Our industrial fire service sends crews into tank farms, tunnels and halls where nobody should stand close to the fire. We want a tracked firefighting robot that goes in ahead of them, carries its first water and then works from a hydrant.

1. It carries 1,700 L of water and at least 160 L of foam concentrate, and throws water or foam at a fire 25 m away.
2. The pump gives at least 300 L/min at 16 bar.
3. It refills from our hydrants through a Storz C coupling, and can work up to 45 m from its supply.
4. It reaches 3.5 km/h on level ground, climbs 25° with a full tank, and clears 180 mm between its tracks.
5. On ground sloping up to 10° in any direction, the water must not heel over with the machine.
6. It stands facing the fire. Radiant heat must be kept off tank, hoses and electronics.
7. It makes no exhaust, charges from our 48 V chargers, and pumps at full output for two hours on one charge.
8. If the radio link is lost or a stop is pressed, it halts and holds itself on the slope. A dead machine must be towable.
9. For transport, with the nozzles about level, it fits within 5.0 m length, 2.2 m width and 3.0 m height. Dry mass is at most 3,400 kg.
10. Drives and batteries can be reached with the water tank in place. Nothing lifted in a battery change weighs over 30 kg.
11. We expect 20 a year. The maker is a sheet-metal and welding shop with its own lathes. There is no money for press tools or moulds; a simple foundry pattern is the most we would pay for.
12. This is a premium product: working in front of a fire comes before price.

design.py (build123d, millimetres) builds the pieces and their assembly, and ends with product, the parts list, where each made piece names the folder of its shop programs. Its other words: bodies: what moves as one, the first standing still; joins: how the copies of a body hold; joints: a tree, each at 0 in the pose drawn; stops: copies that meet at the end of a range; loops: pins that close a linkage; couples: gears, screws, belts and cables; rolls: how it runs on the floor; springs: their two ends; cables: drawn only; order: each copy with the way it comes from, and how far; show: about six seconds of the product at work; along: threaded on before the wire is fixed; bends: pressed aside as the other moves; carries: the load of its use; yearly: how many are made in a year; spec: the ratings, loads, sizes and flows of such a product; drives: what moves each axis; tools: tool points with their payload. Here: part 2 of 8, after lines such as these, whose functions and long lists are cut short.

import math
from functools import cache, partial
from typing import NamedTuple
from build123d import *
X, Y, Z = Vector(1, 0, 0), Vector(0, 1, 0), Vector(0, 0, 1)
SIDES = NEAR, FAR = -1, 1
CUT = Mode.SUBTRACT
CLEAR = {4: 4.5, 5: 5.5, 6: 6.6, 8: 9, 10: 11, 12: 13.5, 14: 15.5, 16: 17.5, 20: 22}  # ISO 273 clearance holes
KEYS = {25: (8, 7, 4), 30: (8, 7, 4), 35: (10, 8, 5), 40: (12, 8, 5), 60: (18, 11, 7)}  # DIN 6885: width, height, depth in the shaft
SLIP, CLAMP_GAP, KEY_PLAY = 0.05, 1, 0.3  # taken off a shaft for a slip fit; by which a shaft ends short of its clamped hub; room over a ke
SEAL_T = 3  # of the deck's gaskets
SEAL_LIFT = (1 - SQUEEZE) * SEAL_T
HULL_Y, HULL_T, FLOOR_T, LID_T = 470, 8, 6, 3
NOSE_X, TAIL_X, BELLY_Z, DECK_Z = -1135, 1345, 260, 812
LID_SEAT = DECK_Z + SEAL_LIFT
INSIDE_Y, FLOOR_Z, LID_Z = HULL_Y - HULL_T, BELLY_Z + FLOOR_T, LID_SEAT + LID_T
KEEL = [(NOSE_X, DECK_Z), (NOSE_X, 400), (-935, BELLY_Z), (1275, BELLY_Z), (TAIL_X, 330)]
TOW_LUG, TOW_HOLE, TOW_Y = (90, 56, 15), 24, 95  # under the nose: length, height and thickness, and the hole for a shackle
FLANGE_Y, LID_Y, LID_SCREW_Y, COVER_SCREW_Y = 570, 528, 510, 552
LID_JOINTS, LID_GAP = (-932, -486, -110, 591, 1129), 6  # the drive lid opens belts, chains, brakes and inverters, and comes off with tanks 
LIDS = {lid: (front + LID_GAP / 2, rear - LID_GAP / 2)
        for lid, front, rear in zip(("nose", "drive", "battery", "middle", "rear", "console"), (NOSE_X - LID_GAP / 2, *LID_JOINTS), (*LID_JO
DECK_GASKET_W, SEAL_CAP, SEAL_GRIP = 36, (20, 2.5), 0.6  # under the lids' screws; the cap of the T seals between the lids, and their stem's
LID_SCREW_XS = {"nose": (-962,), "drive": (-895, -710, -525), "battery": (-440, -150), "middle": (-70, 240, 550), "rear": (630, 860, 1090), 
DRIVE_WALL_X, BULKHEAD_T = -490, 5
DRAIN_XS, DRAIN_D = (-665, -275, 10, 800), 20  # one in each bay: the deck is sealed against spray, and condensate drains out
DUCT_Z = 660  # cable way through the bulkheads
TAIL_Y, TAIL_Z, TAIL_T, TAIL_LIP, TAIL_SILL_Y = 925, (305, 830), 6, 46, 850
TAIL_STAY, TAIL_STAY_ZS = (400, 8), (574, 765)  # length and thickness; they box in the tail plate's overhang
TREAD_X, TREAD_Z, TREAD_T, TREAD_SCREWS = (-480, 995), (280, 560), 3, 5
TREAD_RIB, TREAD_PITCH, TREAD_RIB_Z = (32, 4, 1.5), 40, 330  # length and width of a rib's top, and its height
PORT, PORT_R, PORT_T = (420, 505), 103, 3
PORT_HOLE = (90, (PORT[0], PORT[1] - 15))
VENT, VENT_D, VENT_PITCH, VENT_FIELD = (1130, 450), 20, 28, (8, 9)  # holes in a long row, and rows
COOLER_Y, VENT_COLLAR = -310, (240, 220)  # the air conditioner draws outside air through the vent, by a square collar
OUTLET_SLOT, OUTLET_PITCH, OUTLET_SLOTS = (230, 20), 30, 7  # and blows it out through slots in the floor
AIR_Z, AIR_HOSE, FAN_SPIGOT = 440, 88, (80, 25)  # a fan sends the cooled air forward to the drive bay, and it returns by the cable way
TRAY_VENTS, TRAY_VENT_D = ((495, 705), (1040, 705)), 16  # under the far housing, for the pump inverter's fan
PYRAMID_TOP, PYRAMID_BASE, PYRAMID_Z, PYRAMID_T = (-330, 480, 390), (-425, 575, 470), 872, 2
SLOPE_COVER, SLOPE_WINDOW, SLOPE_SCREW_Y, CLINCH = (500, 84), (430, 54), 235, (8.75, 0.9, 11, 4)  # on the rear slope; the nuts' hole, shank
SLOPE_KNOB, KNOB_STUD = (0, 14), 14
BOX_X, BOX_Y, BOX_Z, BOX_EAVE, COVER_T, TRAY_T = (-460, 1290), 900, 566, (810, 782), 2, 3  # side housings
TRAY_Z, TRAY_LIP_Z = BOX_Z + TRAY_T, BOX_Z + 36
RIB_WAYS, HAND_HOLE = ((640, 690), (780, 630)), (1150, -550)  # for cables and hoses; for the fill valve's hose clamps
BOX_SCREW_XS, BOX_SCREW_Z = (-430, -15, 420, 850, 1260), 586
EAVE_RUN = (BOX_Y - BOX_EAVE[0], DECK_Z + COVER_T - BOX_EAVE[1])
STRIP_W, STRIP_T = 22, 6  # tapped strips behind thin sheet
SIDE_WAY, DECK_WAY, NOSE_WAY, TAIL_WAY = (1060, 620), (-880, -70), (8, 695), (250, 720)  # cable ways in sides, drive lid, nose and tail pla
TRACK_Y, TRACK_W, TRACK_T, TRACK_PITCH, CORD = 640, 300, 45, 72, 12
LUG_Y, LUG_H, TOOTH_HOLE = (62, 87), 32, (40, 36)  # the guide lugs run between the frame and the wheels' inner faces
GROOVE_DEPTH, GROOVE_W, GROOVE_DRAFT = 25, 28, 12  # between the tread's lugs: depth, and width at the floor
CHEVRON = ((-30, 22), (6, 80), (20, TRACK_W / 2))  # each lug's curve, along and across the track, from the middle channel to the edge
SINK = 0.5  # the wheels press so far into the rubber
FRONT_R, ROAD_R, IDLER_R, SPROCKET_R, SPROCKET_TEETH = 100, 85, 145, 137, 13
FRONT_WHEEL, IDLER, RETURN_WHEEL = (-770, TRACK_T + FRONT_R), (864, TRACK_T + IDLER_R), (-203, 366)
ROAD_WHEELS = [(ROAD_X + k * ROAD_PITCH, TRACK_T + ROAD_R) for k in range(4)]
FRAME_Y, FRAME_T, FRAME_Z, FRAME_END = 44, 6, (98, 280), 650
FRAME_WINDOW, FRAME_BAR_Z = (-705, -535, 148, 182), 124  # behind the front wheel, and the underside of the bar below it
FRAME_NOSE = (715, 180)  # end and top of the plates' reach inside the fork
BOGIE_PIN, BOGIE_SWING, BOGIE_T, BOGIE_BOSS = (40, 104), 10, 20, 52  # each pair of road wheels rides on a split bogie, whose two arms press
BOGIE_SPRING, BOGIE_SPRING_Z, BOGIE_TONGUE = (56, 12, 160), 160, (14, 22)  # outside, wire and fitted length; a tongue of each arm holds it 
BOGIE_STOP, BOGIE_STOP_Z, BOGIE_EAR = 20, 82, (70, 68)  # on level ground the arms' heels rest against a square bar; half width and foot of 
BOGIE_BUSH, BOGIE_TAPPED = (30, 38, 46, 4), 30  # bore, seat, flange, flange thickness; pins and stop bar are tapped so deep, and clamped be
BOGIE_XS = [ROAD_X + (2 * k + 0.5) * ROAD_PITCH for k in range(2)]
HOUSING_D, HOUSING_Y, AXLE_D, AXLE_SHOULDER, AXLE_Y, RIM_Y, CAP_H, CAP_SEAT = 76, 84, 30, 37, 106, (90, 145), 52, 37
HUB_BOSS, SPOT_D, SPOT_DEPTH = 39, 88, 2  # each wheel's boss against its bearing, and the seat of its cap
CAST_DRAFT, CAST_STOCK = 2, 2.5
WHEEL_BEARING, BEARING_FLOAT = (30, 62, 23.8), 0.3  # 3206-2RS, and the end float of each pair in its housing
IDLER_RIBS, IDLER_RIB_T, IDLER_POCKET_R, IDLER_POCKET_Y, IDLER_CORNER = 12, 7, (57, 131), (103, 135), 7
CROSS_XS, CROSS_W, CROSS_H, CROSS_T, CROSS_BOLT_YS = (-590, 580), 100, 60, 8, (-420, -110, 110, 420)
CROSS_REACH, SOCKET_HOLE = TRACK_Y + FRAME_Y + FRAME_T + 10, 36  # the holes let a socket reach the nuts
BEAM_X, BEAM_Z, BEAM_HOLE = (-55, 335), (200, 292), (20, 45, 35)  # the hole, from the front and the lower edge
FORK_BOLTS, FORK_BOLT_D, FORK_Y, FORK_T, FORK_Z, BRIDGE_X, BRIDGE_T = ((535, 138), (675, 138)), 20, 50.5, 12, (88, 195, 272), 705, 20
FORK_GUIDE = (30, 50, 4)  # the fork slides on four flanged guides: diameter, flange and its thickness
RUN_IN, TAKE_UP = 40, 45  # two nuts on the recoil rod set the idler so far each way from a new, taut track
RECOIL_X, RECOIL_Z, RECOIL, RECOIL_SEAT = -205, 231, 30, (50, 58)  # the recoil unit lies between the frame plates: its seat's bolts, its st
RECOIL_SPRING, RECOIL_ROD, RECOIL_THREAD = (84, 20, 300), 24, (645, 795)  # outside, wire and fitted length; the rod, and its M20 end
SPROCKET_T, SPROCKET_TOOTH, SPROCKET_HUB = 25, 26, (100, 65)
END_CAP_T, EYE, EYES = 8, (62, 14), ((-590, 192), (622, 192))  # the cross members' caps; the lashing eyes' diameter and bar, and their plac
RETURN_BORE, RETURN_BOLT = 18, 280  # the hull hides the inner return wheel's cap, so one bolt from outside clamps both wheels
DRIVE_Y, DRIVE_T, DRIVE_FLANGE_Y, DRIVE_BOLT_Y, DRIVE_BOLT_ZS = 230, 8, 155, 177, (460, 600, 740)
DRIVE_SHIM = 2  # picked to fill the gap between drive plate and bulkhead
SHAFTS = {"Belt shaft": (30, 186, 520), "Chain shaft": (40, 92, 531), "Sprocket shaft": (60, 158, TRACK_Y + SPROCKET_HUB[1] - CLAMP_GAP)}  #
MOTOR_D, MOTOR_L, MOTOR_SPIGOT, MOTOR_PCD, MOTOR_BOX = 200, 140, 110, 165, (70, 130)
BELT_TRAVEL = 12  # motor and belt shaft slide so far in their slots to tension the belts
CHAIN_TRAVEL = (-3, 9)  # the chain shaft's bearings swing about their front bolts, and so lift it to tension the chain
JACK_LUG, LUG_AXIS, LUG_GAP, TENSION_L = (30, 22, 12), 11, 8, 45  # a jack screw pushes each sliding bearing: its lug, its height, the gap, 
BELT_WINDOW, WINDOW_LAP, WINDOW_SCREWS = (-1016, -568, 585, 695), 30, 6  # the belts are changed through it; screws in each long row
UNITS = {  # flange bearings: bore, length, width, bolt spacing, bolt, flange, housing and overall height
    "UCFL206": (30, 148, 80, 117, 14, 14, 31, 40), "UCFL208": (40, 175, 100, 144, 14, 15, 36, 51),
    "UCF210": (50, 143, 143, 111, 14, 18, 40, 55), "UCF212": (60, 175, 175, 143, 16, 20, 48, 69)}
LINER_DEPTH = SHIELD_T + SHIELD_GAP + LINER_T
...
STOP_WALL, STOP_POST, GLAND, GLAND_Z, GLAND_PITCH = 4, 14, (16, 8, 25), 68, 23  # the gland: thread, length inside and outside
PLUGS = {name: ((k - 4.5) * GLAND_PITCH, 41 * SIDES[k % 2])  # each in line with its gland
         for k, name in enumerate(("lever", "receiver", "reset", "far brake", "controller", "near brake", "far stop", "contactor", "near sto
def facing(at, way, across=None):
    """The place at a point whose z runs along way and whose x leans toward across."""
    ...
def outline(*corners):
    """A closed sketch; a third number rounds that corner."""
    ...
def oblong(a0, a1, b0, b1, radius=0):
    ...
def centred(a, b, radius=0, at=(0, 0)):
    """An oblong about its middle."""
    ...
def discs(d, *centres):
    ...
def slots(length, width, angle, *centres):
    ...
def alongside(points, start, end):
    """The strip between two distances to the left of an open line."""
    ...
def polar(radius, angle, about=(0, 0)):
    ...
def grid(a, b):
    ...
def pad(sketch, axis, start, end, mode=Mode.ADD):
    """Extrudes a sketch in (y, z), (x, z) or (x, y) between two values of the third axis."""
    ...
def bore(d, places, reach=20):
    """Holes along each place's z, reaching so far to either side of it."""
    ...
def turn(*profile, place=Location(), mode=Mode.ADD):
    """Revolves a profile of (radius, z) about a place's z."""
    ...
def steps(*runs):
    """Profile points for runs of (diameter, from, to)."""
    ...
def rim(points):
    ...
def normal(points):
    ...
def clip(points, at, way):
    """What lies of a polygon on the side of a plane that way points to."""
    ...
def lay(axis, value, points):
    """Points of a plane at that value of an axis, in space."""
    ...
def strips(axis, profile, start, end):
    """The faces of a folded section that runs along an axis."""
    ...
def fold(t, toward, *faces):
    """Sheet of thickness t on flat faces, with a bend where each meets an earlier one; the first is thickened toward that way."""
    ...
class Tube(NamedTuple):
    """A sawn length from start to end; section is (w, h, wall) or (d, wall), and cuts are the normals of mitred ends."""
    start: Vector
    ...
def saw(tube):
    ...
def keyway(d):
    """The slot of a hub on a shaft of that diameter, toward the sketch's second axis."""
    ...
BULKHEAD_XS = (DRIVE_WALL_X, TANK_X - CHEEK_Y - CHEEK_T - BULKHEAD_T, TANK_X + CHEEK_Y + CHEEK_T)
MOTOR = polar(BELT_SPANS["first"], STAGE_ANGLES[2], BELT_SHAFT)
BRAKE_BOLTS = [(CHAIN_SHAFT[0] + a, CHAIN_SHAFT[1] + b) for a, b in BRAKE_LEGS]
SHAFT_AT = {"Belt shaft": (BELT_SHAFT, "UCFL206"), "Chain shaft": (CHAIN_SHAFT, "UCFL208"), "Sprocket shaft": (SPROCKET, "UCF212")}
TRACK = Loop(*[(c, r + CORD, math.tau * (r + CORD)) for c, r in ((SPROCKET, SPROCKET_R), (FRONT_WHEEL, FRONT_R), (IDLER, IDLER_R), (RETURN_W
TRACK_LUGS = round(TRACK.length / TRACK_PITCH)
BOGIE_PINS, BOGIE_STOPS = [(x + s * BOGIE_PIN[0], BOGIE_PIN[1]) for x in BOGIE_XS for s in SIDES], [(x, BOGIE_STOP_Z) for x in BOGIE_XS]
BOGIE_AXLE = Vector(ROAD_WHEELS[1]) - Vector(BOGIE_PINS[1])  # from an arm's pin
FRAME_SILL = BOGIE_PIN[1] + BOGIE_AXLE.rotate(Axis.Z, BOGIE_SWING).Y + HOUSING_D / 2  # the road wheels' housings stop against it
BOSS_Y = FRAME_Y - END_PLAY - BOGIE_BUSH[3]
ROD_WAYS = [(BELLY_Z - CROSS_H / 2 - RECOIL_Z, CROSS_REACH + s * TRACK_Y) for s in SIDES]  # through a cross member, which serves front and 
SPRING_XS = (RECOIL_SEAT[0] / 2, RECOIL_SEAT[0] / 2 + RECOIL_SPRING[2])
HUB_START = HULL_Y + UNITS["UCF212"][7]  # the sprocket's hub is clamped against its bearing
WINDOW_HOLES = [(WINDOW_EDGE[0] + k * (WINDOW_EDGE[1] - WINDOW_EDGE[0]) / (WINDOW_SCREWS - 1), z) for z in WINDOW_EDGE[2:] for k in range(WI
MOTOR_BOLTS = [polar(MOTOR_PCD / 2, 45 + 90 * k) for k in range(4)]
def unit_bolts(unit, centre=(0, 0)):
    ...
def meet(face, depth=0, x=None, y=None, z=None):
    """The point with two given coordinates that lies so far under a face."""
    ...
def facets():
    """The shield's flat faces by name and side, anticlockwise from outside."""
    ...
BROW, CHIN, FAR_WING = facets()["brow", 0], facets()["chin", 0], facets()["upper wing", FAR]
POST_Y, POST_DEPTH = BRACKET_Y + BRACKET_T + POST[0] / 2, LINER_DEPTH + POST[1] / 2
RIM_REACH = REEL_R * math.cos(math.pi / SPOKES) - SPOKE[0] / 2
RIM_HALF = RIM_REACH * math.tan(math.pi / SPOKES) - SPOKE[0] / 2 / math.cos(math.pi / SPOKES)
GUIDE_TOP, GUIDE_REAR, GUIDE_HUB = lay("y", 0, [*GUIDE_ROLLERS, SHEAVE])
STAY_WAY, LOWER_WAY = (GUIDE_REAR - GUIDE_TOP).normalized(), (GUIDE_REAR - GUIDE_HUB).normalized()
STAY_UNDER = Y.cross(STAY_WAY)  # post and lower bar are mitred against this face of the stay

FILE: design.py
COUPLING, GUIDE_TIE, GUIDE_FOOT = ((p.X, p.Z) for p in (GUIDE_TOP + STAY_WAY * CLIP_REACH, GUIDE_HUB + LOWER_WAY * TIE_REACH, Vector(GUIDE_TOP.X, 0, GUIDE_FOOT_Z)))
GUIDE_HOLES = {"Guide stay": {CLEAR[10]: [GUIDE_ROLLERS[0], COUPLING], KEEPER_END[0] + 0.5: GUIDE_ROLLERS[1:]}, "Guide post": {CLEAR[10]: [GUIDE_FOOT]}, "Guide bar": {CLEAR[10]: [SHEAVE, GUIDE_TIE]}}
TUBES = {
    "Guide stay": Tube(GUIDE_TOP - STAY_WAY * BAR_OVER, GUIDE_REAR + STAY_WAY * 1.5 * BAR_OVER, Y, GUIDE_BAR),
    **{name: Tube(start - way * BAR_OVER, end + way * (GUIDE_BAR[0] / 2 / way.dot(STAY_UNDER)), Y, GUIDE_BAR, (None, STAY_UNDER))
       for name, start, way, end in (("Guide post", *lay("y", 0, [GUIDE_FOOT]), Z, GUIDE_TOP), ("Guide bar", GUIDE_HUB, LOWER_WAY, GUIDE_REAR))},
    "Guide rung": Tube(*(Vector(GUIDE_TOP.X, GUIDE_Y + s * (GUIDE_HALF + GUIDE_T), GUIDE_RUNG_Z) for s in SIDES), X, GUIDE_BAR),
    "Ram beam": Tube(*(Vector(TANK_X + RAM_X, s * INSIDE_Y, RAM_Z[0] - RAM_LUG[1] - RAM_BEAM[1] / 2) for s in SIDES), X, RAM_BEAM),
    "Cross member": Tube(Y * -CROSS_REACH, Y * CROSS_REACH, X, (CROSS_W, CROSS_H, CROSS_T)),
    "Frame spacer": Tube(Y * -FRAME_Y, Y * FRAME_Y, X, (35, 6)),
    "Mast post": Tube(meet(BROW, POST_DEPTH, y=0, z=POST_FOOT), meet(BROW, POST_DEPTH, y=0, z=SHELF_Z), Y, POST, (None, Z)),
    "Mast rung": Tube(*(Y * s * (POST_Y - POST[0] / 2) for s in SIDES), normal(BROW), (40, 40, 3)),
    "Mast beam": Tube(*(meet(facets()["upper wing", s], LINER_DEPTH, x=WIDE_BEAM[0], z=WIDE_BEAM[1]) for s in SIDES), X, (60, 60, 3), tuple(normal(facets()["upper wing", s]) for s in SIDES)),
    "Mast link": Tube(meet(BROW, LINER_DEPTH + POST[1], y=0, z=WIDE_BEAM[1]), Vector(WIDE_BEAM[0] - 30, 0, WIDE_BEAM[1]), Y, (40, 40, 3), (normal(BROW), None)),
    "Mast strut": Tube(Vector(WIDE_BEAM[0], 0, WIDE_BEAM[1] + 30), Vector(STRUT_TOP_X, 0, SHELF_Z), Y, (60, 40, 3), (Z, Z)),
    "Mast stay": Tube(*(meet(FAR_WING, LINER_DEPTH + 20, x=x, z=z) for x, z in STAY), normal(FAR_WING), (40, 40, 2)),
    "Cradle side": Tube(X * -CRADLE_X, X * CRADLE_X, Y, CRADLE_TUBE),
    "Cradle end": Tube(*(Y * s * (CRADLE_Y - CRADLE_TUBE[0] / 2) for s in SIDES), X, CRADLE_TUBE),
    "Cradle arm": Tube(Y * (CHEEK_Y + CHEEK_T), Y * (CRADLE_Y - CRADLE_TUBE[0] / 2), X, CRADLE_TUBE),
    "Cradle tie": Tube(Y * -CHEEK_Y, Y * CHEEK_Y, X, CRADLE_TUBE),
    "Spoke": Tube(X * 52, X * (REEL_R - 8), Y, SPOKE),
    "Reel rim": Tube(*(Vector(RIM_REACH, 0, s * RIM_HALF) for s in SIDES), X, SPOKE, tuple(Z.rotate(Axis.Y, -s * 180 / SPOKES) for s in SIDES)),
    "Reel tube": Tube(*(Z * s * (CORE_L / 2 + SPOKE[0]) for s in SIDES), X, REEL_TUBE),
    "Fill pipe": Tube(Vector(RED_PIPE_X[0], RED_PIPE_Y, RED_PIPE_Z), Vector(RED_PIPE_X[1] - 150, RED_PIPE_Y, RED_PIPE_Z), Y, (PIPE_D, 3))}


def tank_wall_faces(way):
    """Lower and upper inside face of the wall on that side of the tank."""
    across = Z.cross(way)
    rows = [[way * abs(way.dot(Vector(a, b))) + across * s * abs(across.dot(Vector(a, b))) + Z * z for s in SIDES] for a, b, z in TANK]
    return [low + high[::-1] for low, high in zip(rows, rows[1:])]


def on_tank_wall(way, along, z):
    face = tank_wall_faces(way)[z > TANK[1][2]]
    at = meet(face, -TANK_T, x=along, z=z) if way.X == 0 else meet(face, -TANK_T, y=along, z=z)
    return facing(at, normal(face), Z.cross(way))


def on_slope(start, end, share):
    """The place so far along a sloping face that runs across the robot."""
    start, end = lay("y", 0, [start, end])
    return facing(start + (end - start) * share, Y.cross(end - start), Y)


HOSE_R = CORE_R + HOSE_D / 2
GOOSENECK = Pos(0, 0, CORE_WAY - CORE_L / 2) * Rot(0, 0, GOOSE_TURN)  # on the drum
GOOSE_MEET = math.degrees(math.asin(GOOSE_R / (HOSE_R - GOOSE_R)))  # it runs into the first layer so much further round
TANK_TOP = TANK[2][2] + TANK_T
TANK_MIST = [on_tank_wall(way, a, TANK_MIST_Z) for way, row in ((-Y, TANK_MIST_XS), (X, TANK_MIST_YS), (Y, TANK_MIST_XS[::-1])) for a in row]
HATCH_STUDS = [polar(HATCH_STUD_R, 45 + 90 * k) for k in range(4)]
POD_BACK = Vector(POD_X[1] + POD_X[2], 0, CONSOLE_Z[1] + CONSOLE[3][1] + 2) / 2
POD_WAY = Vector(CONSOLE_Z[1] - CONSOLE[3][1] - 2, 0, POD_X[2] - POD_X[1])
POD_TOP_X = (POD_X[0] + POD_X[1]) / 2
CONSOLE_STRIP_XS = (CONSOLE[0][0] + CONSOLE_T + STRIP_W / 2, CONSOLE[-1][0] - CONSOLE_T - STRIP_W / 2)
FLOOR_SCREWS = [facing((x, y, CONSOLE_Z[0]), -Z) for x in CONSOLE_STRIP_XS for y in FLOOR_SCREW_YS]
CASE_PLACES = {
    "Power box": [Pos(1120, 5, FLOOR_Z)], "Air conditioner": [Pos(VENT[0], COOLER_Y, FLOOR_Z)], "Converter": [Pos(1090, 225, FLOOR_Z)],
    "Controller": [facing((TAIL_X, -40, 690), -X, Z)], "Computer": [facing((TAIL_X, 330, 560), -X, Z)],
    "Traction inverter": [Pos(INVERTER[0], s * INVERTER[1], FLOOR_Z) for s in SIDES], "Pump inverter": [Pos(760, 705, TRAY_Z)],
    "Foam pump": [Pos(-150, -720, TRAY_Z)], "Fill valve": [Pos(1145, -680, TRAY_Z)], "Valve manifold": [Pos(-660, 0, LID_Z)],
    "Inclinometer": [facing((TANK_X - 175, CHEEK_Y + CHEEK_T, 1140), Y)],
    "Marker lamp": [Pos(1318, s * 535, CONSOLE_Z[1]) for s in SIDES], "Work lamp": [facing(POD_BACK + Y * s * POD_Y, POD_WAY, Y) for s in SIDES],
    "Display": [Pos(1318, -POD_Y, CONSOLE_Z[1])], "Radio": [Pos(1318, POD_Y, CONSOLE_Z[1])],
    "Stop button": [Pos(POD_TOP_X - 3, s * (POD_Y + 80), CONSOLE_Z[1]) * Rot(0, 0, 90) for s in SIDES],
    "Charge socket": [facing((1288, -HULL_Y, 437), -Y, Z)], "Main pump": [Pos(ARM_X + 330, PUMP_Y, PUMP_SHELF[2])],
    "Main switch": [facing((1288, HULL_Y, 437), Y, Z)], "Reset button": [Pos(1318, 90, CONSOLE_Z[1])], "Stop box": [Pos(1107, 385, FLOOR_Z)], "Fuse box": [Pos(1220, 225, FLOOR_Z) * Rot(0, 0, 90)],
    "Duct fan": [facing((BULKHEAD_XS[-1] + BULKHEAD_T, 0, AIR_Z), X, Z)], "Brake release": [Pos(-775, -350, LID_Z) * Rot(0, 0, 90)],
    "Stop receiver": [Pos(1318, -65, CONSOLE_Z[1])], "Front camera": [on_slope(*KEEL[1:3], 0.25)], "Rear camera": [on_slope(*CONSOLE[3:1:-1], 0.5)]}
STOP_POSTS = grid(CASES["Stop box"][0] - STOP_POST, CASES["Stop box"][1] - STOP_POST - 2)
GLANDS = [facing((x, 1 - CASES["Stop box"][1] / 2, GLAND_Z), -Y) for x, _ in PLUGS.values()]


def case_feet(name):
    length, width, _ = CASES[name]
    return grid(length + 2 * FOOT_OUT, width - 2 * FOOT_OUT)


def case_screws(*names):
    return [place * Pos(x, y, FOOT_T) for name in names for place in CASE_PLACES[name] for x, y in case_feet(name)]


def lid_screws(lid):
    """The nose lid's screws hold the foam tank's floor too."""
    grip = {"nose": 2 * LID_T, "console": CONSOLE_FOOT_T}.get(lid, LID_T)
    return [Pos(x, s * LID_SCREW_Y, LID_SEAT + grip) for s in SIDES for x in LID_SCREW_XS[lid]]


def bolted(places, grip):
    """The nuts' places for bolts through that grip."""
    return [place * Pos(0, 0, -grip) * Rot(180, 0, 0) for place in places]


STACKS = [Pos(x, s * BATTERY_Y, FLOOR_Z) * Rot(0, 0, 90 - 90 * s) for x in BATTERY_XS for s in SIDES]
ROD_HOLES = grid(BATTERY[0] - 2 * ROD_INSET, BATTERY[1] - 2 * ROD_INSET)
BATTERY_RODS = [place * Pos(x, y, -FLOOR_T) for place in STACKS for x, y in ROD_HOLES]
CROSS_BOLTS = [Pos(x, y, FLOOR_Z) for x in CROSS_XS for y in CROSS_BOLT_YS]
DRIVE_BOLTS = [facing((x, s * DRIVE_BOLT_Y, z), way) for s in SIDES for x, way in ((NOSE_X, -X), (BULKHEAD_XS[0] + BULKHEAD_T, X)) for z in DRIVE_BOLT_ZS]
MAST_BOLTS = [facing((NOSE_X - BRACKET_T, s * MAST_BOLT_Y, z), -X) for s in SIDES for z in MAST_BOLT_ZS]
ARM_BOLTS = [facing((ARM_X + ARM_T, REEL_Y + s * (ARM_HALF + ARM_BOLT_OUT), z), X) for s in SIDES for z in ARM_BOLT_ZS]
EAVES = {s: facing((0, s * (BOX_Y - EAVE_RUN[0] / 2), BOX_EAVE[1] + EAVE_RUN[1] / 2), (0, s * EAVE_RUN[1], EAVE_RUN[0])) for s in SIDES}
COVER_SCREWS = [place for s in SIDES for x in BOX_SCREW_XS for place in (Pos(x, s * COVER_SCREW_Y, DECK_Z + COVER_T), EAVES[s] * Pos(x, 0), facing((x, s * BOX_Y, BOX_SCREW_Z), s * Y))]
SLOPE_FOOT, SLOPE_HEAD = Vector(PYRAMID_BASE[1], 0, LID_Z), Vector(PYRAMID_TOP[1], 0, PYRAMID_Z - PYRAMID_T)
SLOPE = facing((SLOPE_FOOT + SLOPE_HEAD) / 2, Y.cross(SLOPE_HEAD - SLOPE_FOOT), Y) * Pos(0, 0, PYRAMID_T)
SLOPE_SCREWS = [SLOPE * Pos(s * SLOPE_SCREW_Y, 0, SEAL_LIFT + PYRAMID_T) for s in SIDES]
KNOB = SLOPE * Pos(*SLOPE_KNOB, SEAL_LIFT + PYRAMID_T)
TREAD_HOLES = [(x, z) for k in range(TREAD_SCREWS) for x in [TREAD_X[0] + 25 + k * (TREAD_X[1] - TREAD_X[0] - 50) / (TREAD_SCREWS - 1)] for z in (TREAD_Z[0] + 20, TREAD_Z[1] - 20)]
PORT_HOLES = [polar(PORT_R - 22, angle, PORT) for angle in (15, 165, 270)]
FOAM_TANK_SCREWS = [Pos(FOAM_TANK_X[1] + 20, y, LID_Z + LID_T) for y in (-420, -140, 140, 420)]
POD_WAYS = [Pos(POD_WAY_X, s * POD_Y, CONSOLE[3][1]) for s in SIDES]
LEDGE_SCREWS = [facing((CONSOLE[-1][0], s * y, (CONSOLE[-1][1] + CONSOLE[-2][1]) / 2), X) for s in SIDES for y in LEDGE_SCREW_YS]
POD_SCREW_PLACES = {s: [facing(POD_BACK + Y * s * (POD_Y + POD_SCREWS[0]), POD_WAY, Y) * Pos(0, up) for up in POD_SCREWS[1]] for s in SIDES}


def opening(name, grow=0, at=(0, 0)):
    """The hole for a grommet, grown all round."""
    width, height, radius, _ = GROMMETS[name]
    if width == 2 * radius:
        return discs(width + 2 * grow, at)
    return oblong(at[0] - width / 2 - grow, at[0] + width / 2 + grow, at[1] - height / 2 - grow, at[1] + height / 2 + grow, radius + grow)


def vent_field(count, rows):
    """Staggered rows about the origin; every other one is a hole shorter."""
    return [((i - (count - 1 - j % 2) / 2) * VENT_PITCH, (j - (rows - 1) / 2) * VENT_PITCH * math.sqrt(0.75)) for j in range(rows) for i in range(count - j % 2)]


def lift_slots(width, lever, *centres):
    """Upright slots for what moves so many times as far as the chain shaft."""
    down, up = (lever * travel for travel in CHAIN_TRAVEL)
    return slots(width + up - down, width, 90, *[(x, z + (up + down) / 2) for x, z in centres])


def bearing_holes(name, start, end):
    """Through a wall, for a shaft and its flange bearing; a bearing that tensions a belt or the chain has slots."""
    centre, unit = SHAFT_AT[name]
    bolt, bolts = CLEAR[UNITS[unit][4]], unit_bolts(unit, centre)
    pad(discs(UNITS[unit][0] + 20, centre), "y", start, end, CUT)
    pad(slots(bolt + BELT_TRAVEL, bolt, 0, *bolts) if name == "Belt shaft" else discs(bolt, *bolts), "y", start, end, CUT)
    if name == "Chain shaft":
        pad(lift_slots(bolt, 2, bolts[1]), "y", start, end, CUT)


def jack_point(name):
    """Where a jack screw bears on a flange bearing, and the way it stands off: on the belt bearing's front ear, under the chain bearing's rear ear."""
    (x, z), unit = SHAFT_AT[name]
    _, length, width, spacing, *_ = UNITS[unit]
    if name == "Belt shaft":
        return Vector(x - length / 2, 0, z), -X
    ear = (length - spacing) / 2
    way = (-Z).rotate(Axis.Y, -math.degrees(math.asin((width - 2 * ear) / spacing)))
    return Vector(x + spacing / 2, 0, z) + way * ear, way


# Hull

def make_hull_floor():
    with BuildPart() as floor:
        fold(FLOOR_T, X, *strips("y", KEEL, -INSIDE_Y, INSIDE_Y))
        bore(CLEAR[16], CROSS_BOLTS)
        bore(CLEAR[12], MAST_BOLTS)
        bore(CLEAR[8], DRIVE_BOLTS)
        bore(DRAIN_D, [Pos(x, 0, FLOOR_Z) for x in DRAIN_XS])
        bore(8, BATTERY_RODS)
        bore(6, case_screws("Power box", "Air conditioner", "Converter", "Traction inverter", "Stop box", "Fuse box", "Front camera"))
        bore(16, CASE_PLACES["Front camera"])
        pad(opening("Nose grommet", at=NOSE_WAY), "x", NOSE_X, NOSE_X + FLOOR_T, CUT)
        pad(slots(*OUTLET_SLOT, 90, *[(VENT[0] + (k - (OUTLET_SLOTS - 1) / 2) * OUTLET_PITCH, COOLER_Y) for k in range(OUTLET_SLOTS)]), "z", BELLY_Z, FLOOR_Z, CUT)
    return floor.part

def make_hull_side(side):
    with BuildPart() as wall:
        top = DECK_Z - HULL_T
        fold(HULL_T, -side * Y, lay("y", side * HULL_Y, [(NOSE_X, top), *KEEL[1:], (TAIL_X, top)]),
             strips("x", [(side * HULL_Y, top), (side * FLANGE_Y, top)], NOSE_X, TAIL_X)[0])
        through = side * (INSIDE_Y - 1), side * (HULL_Y + 1)
        bearing_holes("Sprocket shaft", *through)
        pad(oblong(*BELT_WINDOW, 25) + discs(8, *WINDOW_HOLES), "y", *through, CUT)
        pad(opening("Side grommet", at=SIDE_WAY), "y", *through, CUT)
        pad(discs(*PORT_HOLE), "y", *through, CUT)
        pad(discs(6, *TREAD_HOLES, *PORT_HOLES), "y", *through, CUT)
        if side == NEAR:
            pad(discs(VENT_D, *[(VENT[0] + a, VENT[1] + b) for a, b in vent_field(*VENT_FIELD)]), "y", *through, CUT)
        bore(8, [place for lid in LIDS for place in lid_screws(lid)])
        bore(6, COVER_SCREWS + case_screws(*NECKED), 12)
        bore(NECK[0] + 1, [place for name in NECKED for place in CASE_PLACES[name]])
    return wall.part


def make_tow_lug():
    """Stands on z = 0."""
    with BuildPart() as lug:
        length, height, t = TOW_LUG
        pad(outline((-length / 2, 0), (length / 2, 0), (TOW_HOLE + 2, height, 20), (-TOW_HOLE - 2, height, 20)), "x", -t / 2, t / 2)
        pad(discs(TOW_HOLE, (0, height / 2 - 4)), "x", -t, t, CUT)
    return lug.part


def make_bulkhead():
    with BuildPart() as bulkhead:
        pad(oblong(-INSIDE_Y, INSIDE_Y, FLOOR_Z, DECK_Z - 2), "x", 0, BULKHEAD_T)
        pad(opening("Duct grommet", at=(0, DUCT_Z)) + opening("Air grommet", at=(0, AIR_Z)), "x", 0, BULKHEAD_T, CUT)
        pad(discs(6, *[(b, AIR_Z + a) for a, b in case_feet("Duct fan")]), "x", 0, BULKHEAD_T, CUT)
        pad(discs(CLEAR[8], *[(s * DRIVE_BOLT_Y, z) for s in SIDES for z in DRIVE_BOLT_ZS]), "x", 0, BULKHEAD_T, CUT)
    return bulkhead.part


def make_tail_plate():
    with BuildPart() as plate:
        low, high = TAIL_Z
        web, top = strips("y", [(TAIL_X, low), (TAIL_X, high), (TAIL_X + TAIL_LIP, high)], -TAIL_Y, TAIL_Y)
        fold(TAIL_T, X, web, top, *strips("y", [(TAIL_X, low), (TAIL_X + TAIL_LIP, low)], -TAIL_SILL_Y, TAIL_SILL_Y))
        bore(CLEAR[12], ARM_BOLTS)
        bore(6, case_screws("Controller", "Computer"))
        pad(discs(GROMMETS["Tail grommet"][0], *RIB_WAYS) + opening("Reel grommet", at=TAIL_WAY), "x", TAIL_X, ARM_X, CUT)
    return plate.part


def make_tail_stay():
    with BuildPart() as stay:
        pad(oblong(BOX_X[1], TAIL_X, -TAIL_STAY[0] / 2, TAIL_STAY[0] / 2), "z", 0, TAIL_STAY[1])
    return stay.part


def make_lid(lid):
    with BuildPart() as plate:
        pad(oblong(*LIDS[lid], -LID_Y, LID_Y, 6), "z", LID_SEAT, LID_Z)
        bore(CLEAR[8], lid_screws(lid))
        if lid == "nose":
            bore(CLEAR[6], FOAM_TANK_SCREWS)
        if lid == "drive":
            bore(CLEAR[6], case_screws("Valve manifold", "Brake release"))
            pad(opening("Deck grommet", at=DECK_WAY), "z", LID_SEAT, LID_Z, CUT)
        if lid in ("battery", "middle"):
            pad(oblong(PYRAMID_BASE[0] + 45, PYRAMID_BASE[1] - 45, 50 - PYRAMID_BASE[2], PYRAMID_BASE[2] - 50, 30), "z", LID_SEAT, LID_Z, CUT)
    return plate.part


def make_deck_gasket():
    with BuildPart() as gasket:
        pad(oblong(NOSE_X, LIDS["console"][1], -DECK_GASKET_W / 2, DECK_GASKET_W / 2), "z", 0, SEAL_T)
        pad(discs(CLEAR[8], *[(x, 0) for row in LID_SCREW_XS.values() for x in row]), "z", 0, SEAL_T, CUT)
    return gasket.part


def make_end_seal(front, rear, half, height):
    """A strip across the hull, on the nose's top edge or between the console's foot and the tail plate."""
    with BuildPart() as seal:
        pad(oblong(front, rear, DECK_Z, DECK_Z + height), "y", -half, half)
    return seal.part


def make_lid_seal(step=0):
    """Its stem fills the gap between two lids; the front one's top lies on z = 0, and the rear one's so much higher."""
    with BuildPart() as seal:
        (width, t), stem, low = SEAL_CAP, LID_GAP / 2 + SEAL_GRIP, DECK_Z + SEAL_T - LID_Z
        pad(outline((-stem, low), (stem, low), (stem, step), (width / 2, step), (width / 2 - 2, step + t), (2 - width / 2, t), (-width / 2, 0), (-stem, 0)), "y", -LID_Y, LID_Y)
    return seal.part


def make_pyramid_seal():
    """The same section, laid over the pyramid."""
    with BuildPart() as seal:
        (width, t), stem, slope = SEAL_CAP, LID_GAP / 2 + SEAL_GRIP, math.atan2(PYRAMID_Z - PYRAMID_T - LID_Z, PYRAMID_BASE[2] - PYRAMID_TOP[2])
        half = [(PYRAMID_TOP[2] + PYRAMID_T * math.tan(slope / 2), PYRAMID_Z), (PYRAMID_BASE[2] + PYRAMID_T / math.sin(slope), LID_Z), (LID_Y, LID_Z)]
        path = [(-y, z) for y, z in half[::-1]] + half
        pad(alongside(path, -PYRAMID_T, 0), "x", -stem, stem)
        pad(alongside(path, 0, t), "x", -width / 2, width / 2)
    return seal.part


def make_pyramid(lid):
    """The half that stands on that lid; the front half draws off sideways from under the tank, and lays the front batteries open."""
    with BuildPart() as cover:
        top, base = (lay("z", z, [(a, -y), (b, -y), (b, y), (a, y)]) for (a, b, y), z in ((PYRAMID_TOP, PYRAMID_Z - PYRAMID_T), (PYRAMID_BASE, LID_Z)))
        gaps = [(b - a).normalized() * PYRAMID_T / 4 for a, b in rim(top)]
        faces = [top, *([a + gap, b - gap, d - gap, c + gap] for (a, b), (c, d), gap in zip(rim(top), rim(base), gaps))]
        front, rear = LIDS[lid]
        fold(PYRAMID_T, Z, *filter(None, (clip(clip(face, X * front, X), X * rear, -X) for face in faces)))
        if lid == "middle":
            pad(discs(GAITER_HOLE, *[(TANK_X + RAM_X, s * RAM_Y) for s in SIDES]) + centred(*PEDESTAL_HOLE, 8, (TANK_X, 0)), "z", LID_Z + 20, PYRAMID_Z, CUT)
            extrude(centred(*SLOPE_WINDOW, 10).moved(SLOPE), amount=2 * PYRAMID_T, both=True, mode=CUT)
            bore(CLINCH[0], SLOPE_SCREWS, 8)
    return cover.part


def make_slope_cover(gasket=False):
    with BuildPart() as cover:
        t = SEAL_T if gasket else PYRAMID_T
        pad(centred(*SLOPE_COVER, 4), "z", 0, t)
        pad(discs(CLEAR[6], *[(s * SLOPE_SCREW_Y, 0) for s in SIDES]), "z", 0, t, CUT)
        pad(centred(*SLOPE_WINDOW, 10) if gasket else discs(CLEAR[6], SLOPE_KNOB), "z", 0, t, CUT)
    return cover.part


def make_slope_knob():
    with BuildPart() as knob:
        turn((0, -KNOB_STUD), *steps((6, -KNOB_STUD, 0), (18, 0, 8)), (18, 12), (18, 20, 4), (0, 20))
    return knob.part


def tread_ribs():
    """The ribs' places (x, z) and slants; they are ground off under the screws and the port's gasket, and those that an edge cuts are not drawn."""
    columns, rows = (TREAD_X[1] - TREAD_X[0]) // TREAD_PITCH, (TREAD_Z[1] - TREAD_RIB_Z) // TREAD_PITCH + 1
    ribs = [((sum(TREAD_X) / 2 + (i - (columns - 1) / 2) * TREAD_PITCH, TREAD_RIB_Z + j * TREAD_PITCH), 45 + (i + j) % 2 * 90) for j in range(rows) for i in range(columns)]
    return [(at, slant) for at, slant in ribs if math.dist(at, PORT) > PORT_R + TREAD_PITCH / 2 and all(math.dist(at, hole) > 28 for hole in TREAD_HOLES)]


def make_tread_plate(side):
    """Cut from bought rolled tread sheet, whose back is flat."""
    with BuildPart() as plate:
        length, width, height = TREAD_RIB
        pad(oblong(*TREAD_X, *TREAD_Z), "y", -TREAD_T / 2, TREAD_T / 2)
        pad(discs(CLEAR[6], *TREAD_HOLES, *PORT_HOLES) + discs(*PORT_HOLE), "y", -TREAD_T, TREAD_T, CUT)
        rib = Solid.extrude_taper(Face.make_rect(length + 2 * height, width + 2 * height), Z * height, 45)
        add([rib.moved(facing((x, side * TREAD_T / 2, z), side * Y, X.rotate(Axis.Y, -slant))) for (x, z), slant in tread_ribs()])
    return plate.part


def make_port_disc(radius):
    """The service port's cover and its gasket, cut off under the side housing."""
    with BuildPart() as disc:
        pad(discs(2 * radius, PORT), "y", -PORT_T / 2, PORT_T / 2)
        pad(oblong(PORT[0] - radius, PORT[0] + radius, TREAD_Z[1], PORT[1] + radius), "y", -PORT_T, PORT_T, CUT)
        pad(discs(CLEAR[6], *PORT_HOLES), "y", -PORT_T, PORT_T, CUT)
    return disc.part


def make_side_tray(side):
    with BuildPart() as tray:
        edge = side * (BOX_Y - COVER_T)
        fold(TRAY_T, Z, *strips("x", [(side * HULL_Y, BOX_Z), (edge, BOX_Z), (edge, TRAY_LIP_Z)], *BOX_X))
        bore(CLEAR[6], COVER_SCREWS + case_screws("Pump inverter", "Foam pump", "Fill valve"), 10)
        if side == NEAR:
            pad(opening("Tray plug", at=HAND_HOLE), "z", BOX_Z, TRAY_Z, CUT)
        else:
            pad(discs(TRAY_VENT_D, *[(x + a, y + b) for x, y in TRAY_VENTS for a, b in vent_field(6, 7)]), "z", BOX_Z, TRAY_Z, CUT)
    return tray.part


def make_strip(start, end, holes):
    """A tapped flat along x."""
    with BuildPart() as strip:
        pad(oblong(start, end, -STRIP_W / 2, STRIP_W / 2), "z", -STRIP_T / 2, STRIP_T / 2)
        pad(discs(6, *[(x, 0) for x in holes]), "z", -STRIP_T, STRIP_T, CUT)
    return strip.part


def make_side_rib():
    with BuildPart() as rib:
        edge, top = BOX_Y - COVER_T - TRAY_T - 0.5, DECK_Z - HULL_T - 0.5
        notch = edge - STRIP_T, BOX_SCREW_Z + STRIP_W / 2 + 0.5
        pad(outline((HULL_Y, TRAY_Z), (notch[0], TRAY_Z), notch, (edge, notch[1]), (edge, BOX_EAVE[1] - 2), (BOX_EAVE[0], DECK_Z - 1), (FLANGE_Y + 1, DECK_Z - 1),
                    (FLANGE_Y + 1, top), (HULL_Y + 16, top), (HULL_Y, top - 16)), "x", 0, TRAY_T)
        pad(discs(GROMMETS["Rib grommet"][0], *RIB_WAYS), "x", 0, TRAY_T, CUT)
        with Locations(EAVES[FAR]):
            Box(4 * TRAY_T, STRIP_W + 0.5, 2 * (COVER_T + STRIP_T), mode=CUT)
    return rib.part


def make_side_cover(side):
    with BuildPart() as cover:
        section = [(LID_Y + 4, DECK_Z + COVER_T), (BOX_EAVE[0], DECK_Z + COVER_T), (BOX_Y, BOX_EAVE[1]), (BOX_Y, BOX_Z)]
        fold(COVER_T, -Z, *strips("x", [(side * y, z) for y, z in section], *BOX_X))
        bore(CLEAR[6], COVER_SCREWS, 6)
        if side == NEAR:
            bore(ELBOW_TAIL[0], [Pos(RED_PIPE_X[1], RED_PIPE_Y, DECK_Z)])
            pad(slots(2 * (FEED_KNEE[1] - BOX_Z) + FEED_SLOT, FEED_SLOT, 90, (FEED_END, BOX_Z)), "y", -BOX_Y - 1, COVER_T + 1 - BOX_Y, CUT)  # it drops over the feed elbow
    return cover.part


def make_tube(name):
    with BuildPart() as tube:
        saw(TUBES[name])
    return tube.part


# Running gear

def make_cross_member():
    """The hull sits on the -y wall."""
    with BuildPart() as member:
        saw(TUBES["Cross member"])
        for s, d in zip(SIDES, (CLEAR[16], SOCKET_HOLE)):
            pad(discs(d, *[(0, CROSS_REACH + y) for y in CROSS_BOLT_YS]), "y", 0, s * CROSS_H, CUT)
        pad(discs(RECOIL_ROD + 2, *ROD_WAYS), "x", -CROSS_W, CROSS_W, CUT)
    return member.part


def make_frame_plate():
    """Comes down only at the front wheel, at the bogies' pins and inside the fork."""
    with BuildPart() as plate:
        (low, top), (x, z), (nose, ledge), sill = FRAME_Z, RETURN_WHEEL, FRAME_NOSE, FRAME_SILL
        faces, first, last = (-FRAME_T / 2, FRAME_T / 2), ROAD_WHEELS[0][0], ROAD_WHEELS[-1][0]
        reach, foot = BOGIE_EAR
        ears = [corner for px in BOGIE_XS for corner in ((px - reach - 20, sill, 12), (px - reach, foot, 35), (px + reach, foot, 35), (px + reach + 20, sill, 12))]
        pad(outline((-802, low, 25), (-736, low, 25), (-705, FRAME_BAR_Z, 20), (first - 82, FRAME_BAR_Z, 20), (first - 52, sill, 12), *ears, (last + 55, sill, 12), (last + 100, low, 25),
                    (nose, low, 15), (nose, ledge, 15), (FRAME_END, ledge, 10), (FRAME_END, top, 10), (x + 120, top, 30), (x + 40, z + 48, 30), (x - 40, z + 48, 30), (x - 130, top, 30),
                    (-670, top, 20), (-725, 196, 30), (-805, 196, 25), (-822, 145, 25)), "y", *faces)
        pad(discs(HOUSING_D + 0.4, FRONT_WHEEL, RETURN_WHEEL), "y", *faces, CUT)
        pad(discs(CLEAR[FORK_BOLT_D], *FORK_BOLTS, (RECOIL_X, RECOIL_Z)) + discs(CLEAR[16], *BOGIE_PINS) + discs(CLEAR[10], *BOGIE_STOPS), "y", *faces, CUT)
        for cross in CROSS_XS:
            pad(oblong(cross - CROSS_W / 2 - 0.3, cross + CROSS_W / 2 + 0.3, BELLY_Z - CROSS_H - 0.5, BELLY_Z), "y", *faces, CUT)
        pad(oblong(*FRAME_WINDOW, 14), "y", *faces, CUT)
        pad(slots(50, 26, 90, (x - 105, 225)), "y", *faces, CUT)
    return plate.part


def make_bogie_arm():
    """About its pin, with the wheel toward +x; it is saddled on its boss and on the wheels' housing."""
    with BuildPart() as arm:
        (pin_x, pin_z), (reach, height), (x, z, _), faces = BOGIE_PIN, BOGIE_TONGUE, BOGIE_AXLE, (-BOGIE_T / 2, BOGIE_T / 2)
        heel, sole, ledge = BOGIE_STOP / 2 - pin_x, BOGIE_EAR[1] - pin_z, BOGIE_STOP_Z + BOGIE_STOP / 2 - pin_z
        seat, axis, half = BOGIE_SPRING[2] / 2 - pin_x, BOGIE_SPRING_Z - pin_z, BOGIE_SPRING[0] / 2 + 2
        tongue = [(seat, axis + height / 2), (seat - reach, axis + height / 2, 4), (seat - reach, axis - height / 2, 4), (seat, axis - height / 2)]
        pad(outline((0, 0), (heel, ledge), (heel, sole, 4), (20, sole, 30), (x, z - 50, 4), (x, z), (x - 20, z + 46, 4), (seat + 16, axis + half, 8), (seat, axis + half), *tongue,
                    (seat, axis - half), (axis - half, axis - half)), "y", *faces)
        pad(discs(HOUSING_D + 0.4, (x, z)) + discs(BOGIE_BOSS + 0.4), "y", *faces, CUT)
    return arm.part


def make_bogie_boss():
    with BuildPart() as boss:
        r, seat = BOGIE_BOSS / 2, BOGIE_BUSH[1] / 2  # seat 38 H7, bored after welding
        end = [(seat, BOSS_Y - 1), (seat + 1, BOSS_Y), (r - 1, BOSS_Y), (r, BOSS_Y - 1)]
        turn(*end, *[(a, -z) for a, z in end[::-1]])
    return boss.part


def make_bogie_pin():
    with BuildPart() as pin:
        r, floor = (BOGIE_BUSH[0] - SLIP) / 2, FRAME_Y - BOGIE_TAPPED
        end = [(0, floor), (8, floor), (8, FRAME_Y), (r - 0.5, FRAME_Y), (r, FRAME_Y - 0.5)]
        turn(*end, *[(a, -z) for a, z in end[::-1]])
    return pin.part


def make_bogie_stop():
    with BuildPart() as stop:
        pad(centred(BOGIE_STOP, BOGIE_STOP), "z", -FRAME_Y, FRAME_Y)
        bore(10, [Pos(0, 0, s * FRAME_Y) for s in SIDES], BOGIE_TAPPED)
    return stop.part


def make_recoil_seat():
    """The recoil unit lies along x, about its seat's two bolts."""
    with BuildPart() as seat:
        length, height = RECOIL_SEAT
        pad(centred(2 * FRAME_Y, height, 4), "x", -length / 2, length / 2)
        pad(discs(RECOIL_ROD + 0.2), "x", -length, length, CUT)
        for s in SIDES:
            pad(discs(20), "y", s * (FRAME_Y - 28), s * FRAME_Y, CUT)
    return seat.part


def make_recoil_rod():
    """Its head holds the spring's preload against the seat, and its shoulder ends the stroke."""
    with BuildPart() as rod:
        (seat, collar), (start, end) = SPRING_XS, (x - RECOIL_X for x in RECOIL_THREAD)
        shoulder = RECOIL_SPRING[0] - 2 * RECOIL_SPRING[1] - 2  # it guides the spring
        runs = steps((44, -seat - 20, -seat), (RECOIL_ROD, -seat, seat + RECOIL), (shoulder, seat + RECOIL, collar), (RECOIL_SPRING[0], collar, collar + 15), (RECOIL_ROD, collar + 15, start), (20, start, end - 1))
        turn((0, -seat - 20), *runs, (9, end), (0, end), place=facing((0, 0, 0), X))
    return rod.part


def make_spring(outside, wire, length):
    with BuildPart() as spring:
        pad(discs(outside) - discs(outside - 2 * wire), "z", 0, length)
    return spring.part


def make_track_beam():
    with BuildPart() as beam:
        half, (low, top), (front, rear) = FRAME_Y + 2 * FRAME_T + 0.2, BEAM_Z, BEAM_X
        legs = [lay("y", s * half, [(front, top), (rear, top), (rear, low + 30), (rear - 60, low + 30), (rear - 90, low), (front, low)]) for s in SIDES]
        fold(FRAME_T, -Z, strips("x", [(-half, top), (half, top)], front, rear)[0], *legs)
        bore(BEAM_HOLE[0], [facing((front + BEAM_HOLE[1], 0, low + BEAM_HOLE[2]), Y)], half + 1)
    return beam.part


def make_fork_cheek():
    with BuildPart() as cheek:
        (x, z), (low, slide, top), faces, slot = IDLER, FORK_Z, (-FORK_T / 2, FORK_T / 2), FORK_GUIDE[0] + 0.4
        front, step = FORK_BOLTS[0][0] - TAKE_UP - 27, BRIDGE_X - 3
        pad(outline((front, low, 10), (x - 95, low, 30), (x + 48, z - 45, 35), (x + 48, z + 50, 35), (step + 30, top, 30), (step, top, 3), (step, slide, 15), (front, slide, 10)), "y", *faces)
        pad(discs(HOUSING_D + 0.4, IDLER), "y", *faces, CUT)
        pad(slots(slot + RUN_IN + TAKE_UP, slot, 0, *[(bx + (RUN_IN - TAKE_UP) / 2, bz) for bx, bz in FORK_BOLTS]), "y", *faces, CUT)
        pad(discs(30, (BRIDGE_X + 45, 225)), "y", *faces, CUT)
    return cheek.part


def make_fork_bridge():
    with BuildPart() as bridge:
        pad(oblong(-FORK_Y, FORK_Y, FORK_Z[1], FORK_Z[2] - 2), "x", BRIDGE_X, BRIDGE_X + BRIDGE_T)
        bore(CLEAR[20], [facing((BRIDGE_X, 0, RECOIL_Z), X)], 30)
    return bridge.part


def make_fork_guide():
    """Stands on the frame plate at z = 0, and keeps the fork's cheek under its flange."""
    with BuildPart() as guide:
        (d, flange, t), hole, height = FORK_GUIDE, FORK_BOLT_D / 2 + 0.5, FORK_Y + FORK_T + END_PLAY - FRAME_Y - FRAME_T
        turn((hole, 0), (d / 2 - 0.5, 0), (d / 2, 0.5), (d / 2, height), (flange / 2, height), (flange / 2, height + t - 1), (flange / 2 - 1, height + t), (hole, height + t))
    return guide.part


def make_wheel_housing():
    with BuildPart() as housing:
        r, seat, shoulder = HOUSING_D / 2, WHEEL_BEARING[1] / 2, HOUSING_Y - WHEEL_BEARING[2] - BEARING_FLOAT / 2  # seats 62 H7 for 3206, bored after welding
        end = [(seat - 4, shoulder), (seat, shoulder), (seat, HOUSING_Y - 1), (seat + 1, HOUSING_Y), (r - 1, HOUSING_Y), (r, HOUSING_Y - 1)]
        turn(*end, *[(a, -z) for a, z in end[::-1]])
    return housing.part


def make_wheel_axle(hollow=False):
    """Tapped M16 at both ends, or hollow for the return wheels' through bolt."""
    with BuildPart() as axle:
        r, tip, shoulder = (AXLE_D - SLIP) / 2, AXLE_Y - CLAMP_GAP, HOUSING_Y - WHEEL_BEARING[2]  # seats 30 k5 for 3206
        inside = [(RETURN_BORE / 2, tip)] if hollow else [(0, tip - 34), (8, tip - 34), (8, tip)]
        end = [*inside, (r - 1, tip), (r, tip - 1), (r, HOUSING_Y + 1), *steps((AXLE_D, HOUSING_Y, shoulder)), (AXLE_SHOULDER / 2, shoulder)]
        turn(*end, *[(a, -z) for a, z in end[::-1]])
    return axle.part


def wheel_hub():
    r = AXLE_D / 2
    return [(SPOT_D / 2, AXLE_Y + SPOT_DEPTH), (SPOT_D / 2, AXLE_Y), (r, AXLE_Y), (r, HOUSING_Y + 1), (r + 1, HOUSING_Y), (HUB_BOSS / 2, HOUSING_Y), (HUB_BOSS / 2, RIM_Y[0])]


def dish(radius):
    """A wheel's front as cast, from the rim inward."""
    face, floor = RIM_Y[1], AXLE_Y + SPOT_DEPTH
    if radius == IDLER_R:
        return [(radius - 8, face), (radius - 10, IDLER_POCKET_Y[1], 3), (SPOT_D / 2 + 6, IDLER_POCKET_Y[1], 2), (SPOT_D / 2 + 4, floor, 3)]
    return [(radius - 8, face), (radius - 12.5, floor + 4), (radius - 17, floor)]


def make_wheel(radius):
    with BuildPart() as wheel:
        back, face = RIM_Y
        turn(*wheel_hub(), (radius - 3, back), (radius, back + 3), (radius, face - 3), (radius - 3, face), *dish(radius))
        if radius == IDLER_R:
            add(idler_pockets(), mode=CUT)
    return wheel.part


def idler_pockets():
    """The drafted hollows between the idler's ribs."""
    (floor, ribs), half = IDLER_POCKET_Y, 180 / IDLER_RIBS
    with BuildPart(mode=Mode.PRIVATE) as pocket:
        with BuildSketch(Plane.XY.offset(ribs)) as mouth:
            Circle(IDLER_POCKET_R[1])
            Circle(IDLER_POCKET_R[0], mode=CUT)
            apex = polar(IDLER_RIB_T / 2 / math.sin(math.radians(half)), half)
            Polygon(apex, polar(2 * IDLER_R, 0, apex), polar(2 * IDLER_R, 2 * half, apex), align=None, mode=Mode.INTERSECT)
            fillet(mouth.vertices(), IDLER_CORNER)
        extrude(amount=floor - ribs, taper=CAST_DRAFT)
        fillet(pocket.edges().group_by(Axis.Z)[0], 3)
    return [pocket.part.rotate(Axis.Z, 2 * half * k) for k in range(IDLER_RIBS)]


def make_hub_cap(tapped=False):
    with BuildPart() as cap:
        r = 8 if tapped else CLEAR[16] / 2
        turn((r, 0), (41, 0), (42, 1), (42, 30), (35, 37), (35, CAP_H - 2), (33, CAP_H), (23, CAP_H), (22, CAP_H - 1), (22, CAP_SEAT), (r, CAP_SEAT))
    return cap.part


def make_sprocket_plate():
    with BuildPart() as plate:
        faces = -SPROCKET_T / 2, SPROCKET_T / 2
        pad(discs(2 * SPROCKET_R), "y", *faces)
        root, tip = SPROCKET_R - 2, SPROCKET_R + SPROCKET_TOOTH
        tooth = outline((root, -18), (tip, -8, 6), (tip, 8, 6), (root, 18)).face()
        pad(Compound([tooth.rotate(Axis.Z, TRACK.phase(0, TRACK.length / TRACK_LUGS) + 360 / SPROCKET_TEETH * k) for k in range(SPROCKET_TEETH)]), "y", *faces)
        pad(discs(SPROCKET_HUB[0] + 0.4), "y", *faces, CUT)
    return plate.part


def make_sprocket_hub():
    with BuildPart() as hub:
        d, r, start, end = SHAFTS["Sprocket shaft"][0], SPROCKET_HUB[0] / 2, HUB_START - TRACK_Y, SPROCKET_HUB[1]
        seat = d / 2  # 60 H7, bored after welding
        turn((seat, end - 1), (seat + 1, end), (r - 1, end), (r, end - 1), (r, start + 1), (r - 1, start), (seat + 1, start), (seat, start + 1))
        pad(keyway(d).rotate(Axis.Z, -90), "z", start, end, CUT)
    return hub.part


def make_track():
    """Two staggered rows of curved chevron lugs; the sprocket's teeth run in holes between the steel cores, whose lugs guide the track."""
    with BuildPart() as track:
        pitch, outer = TRACK.length / TRACK_LUGS, TRACK_T - CORD
        floor, channel = outer - GROOVE_DEPTH, CHEVRON[0][1]
        pad(TRACK.band(-CORD - SINK, outer), "y", -TRACK_W / 2, TRACK_W / 2)
        pad(TRACK.band(floor - 1, outer + 1), "y", -channel, channel, CUT)
        lug = outline((3 - CORD, -15), (3 - CORD, 15), (-CORD - LUG_H, 9), (-CORD - LUG_H, -9)).face()
        lugs = Compound([lug.moved(TRACK.at((k + 0.5) * pitch)) for k in range(TRACK_LUGS)])
        for s in SIDES:
            pad(lugs, "y", s * LUG_Y[0], s * LUG_Y[1])
        cuts = []
        for s in SIDES:
            curve = [(a, s * (b + past)) for (a, b), past in zip(CHEVRON, (-2, 0, 2))]
            ahead, behind = (lay("x", floor, [(a + h * GROOVE_W / 2, b) for a, b in curve[::h]]) for h in SIDES)
            groove = Wire([Edge.make_three_point_arc(*ahead), Edge.make_line(ahead[2], behind[0]), Edge.make_three_point_arc(*behind), Edge.make_line(behind[2], ahead[0])])
            cuts.append((s / 4, groove_cutter(Face(groove))))
        cuts.append((0, Solid.extrude(Face(Wire.make_polygon(lay("x", -CORD - 4, [(a, b * math.copysign(1, a)) for a, b in grid(*TOOTH_HOLE)]))), X * (TRACK_T + 8))))
        for shift, cut in cuts:
            add([cut.moved(Plane.XZ.location * TRACK.at((k + shift) * pitch)) for k in range(TRACK_LUGS)], mode=CUT)
    return track.part


def groove_cutter(groove):
    """A groove's floor, which lies across x, drawn outward with the draft on both flanks."""
    rise = GROOVE_DEPTH + 10
    lean = rise * math.tan(math.radians(GROOVE_DRAFT))
    return Solid.extrude(groove, Vector(rise, -lean, 0)).fuse(Solid.extrude(groove, Vector(rise, lean, 0))).clean()


def make_end_cap():
    """Closes a cross member's end."""
    with BuildPart() as cap:
        pad(oblong(-CROSS_W / 2 - 5, CROSS_W / 2 + 5, -CROSS_H - 2, 2, 12), "y", -END_CAP_T / 2, END_CAP_T / 2)
    return cap.part


def make_lashing_eye():
    """Lies with its flat back on z = 0."""
    with BuildPart() as eye:
        d, bar = EYE
        turn(*[polar(bar / 2 / math.cos(math.radians(15)), 15 + 30 * k, ((d - bar) / 2, bar / 2)) for k in range(12)])  # its round bar is drawn twelve-sided
    return eye.part


def make_bearing_ring(inner):
    """The balls are drawn as a ridge on the inner ring."""
    with BuildPart() as ring:
        d, outside, width = WHEEL_BEARING
        race, play = (d + outside) / 4, 0 if inner else 0.05
        face = [(race - 3 + play, 0), (race - 3 + play, 4 - play), (race + 4 + play, 4 - play), (race + 4 + play, width - 4 + play), (race - 3 + play, width - 4 + play), (race - 3 + play, width)]
        turn(*face, *[((d if inner else outside) / 2, z) for z in (width, 0)])
    return ring.part

# Track drive

def make_drive_plate(side):
    with BuildPart() as plate:
        front, rear, y = NOSE_X + FLOOR_T, DRIVE_WALL_X - DRIVE_SHIM, side * (DRIVE_Y + DRIVE_T)
        low, top = 280, LID_SEAT  # the nose and drive lids rest on it
        flanges = [strips("z", [(x, y), (x, side * DRIVE_FLANGE_Y)], 420, top)[0] for x in (front, rear)]
        fold(DRIVE_T, -side * Y, lay("y", y, [(front, top), (front, 412), (front + 185, low), (rear, low), (rear, top)]), *flanges)
        through = side * (DRIVE_Y - 1), y + side
        for name in SHAFT_AT:
            bearing_holes(name, *through)
        pad(lift_slots(CLEAR[10], 1, *BRAKE_BOLTS), "y", *through, CUT)
        pad(slots(MOTOR_SPIGOT + 1 + BELT_TRAVEL, MOTOR_SPIGOT + 1, 90, MOTOR), "y", *through, CUT)
        pad(slots(CLEAR[10] + BELT_TRAVEL, CLEAR[10], 90, *[(MOTOR[0] + a, MOTOR[1] + b) for a, b in MOTOR_BOLTS]), "y", *through, CUT)
        bore(8, DRIVE_BOLTS)
    return plate.part


def make_drive_shim():
    with BuildPart() as shim:
        pad(oblong(-20, 20, DRIVE_BOLT_ZS[0] - 30, DRIVE_BOLT_ZS[-1] + 30, 4), "x", -DRIVE_SHIM, 0)
        pad(discs(CLEAR[10], *[(0, z) for z in DRIVE_BOLT_ZS]), "x", -DRIVE_SHIM, 0, CUT)
    return shim.part


def make_jack_lug():
    """Its screw runs along z, and the wall lies toward -y."""
    with BuildPart() as lug:
        width, height, t = JACK_LUG
        pad(outline((-width / 2, -LUG_AXIS), (width / 2, -LUG_AXIS), (width / 2, height - LUG_AXIS, 4), (-width / 2, height - LUG_AXIS, 4)), "z", 0, t)
        pad(discs(10), "z", 0, t, CUT)
    return lug.part


def make_bearing_cover():
    """Closes the belt window and carries the outer bearings of both belt shafts."""
    with BuildPart() as cover:
        faces = -DRIVE_T / 2, DRIVE_T / 2
        pad(oblong(*[edge + s * WINDOW_LAP for edge, s in zip(BELT_WINDOW, SIDES * 2)], 12), "y", *faces)
        pad(discs(CLEAR[8], *WINDOW_HOLES), "y", *faces, CUT)
        for name in ("Chain shaft", "Belt shaft"):
            bearing_holes(name, *faces)
    return cover.part


def key_seats(d, spans, mode=CUT, height=None):
    """Round-ended key seats on the +x side of a shaft along z, or the keys in them."""
    width, _, depth = KEYS[d]
    for start, end in spans:
        pad(slots(end - start, width, 90, (0, (start + end) / 2)), "x", d / 2 - depth, d / 2 - depth + (height or d), mode)
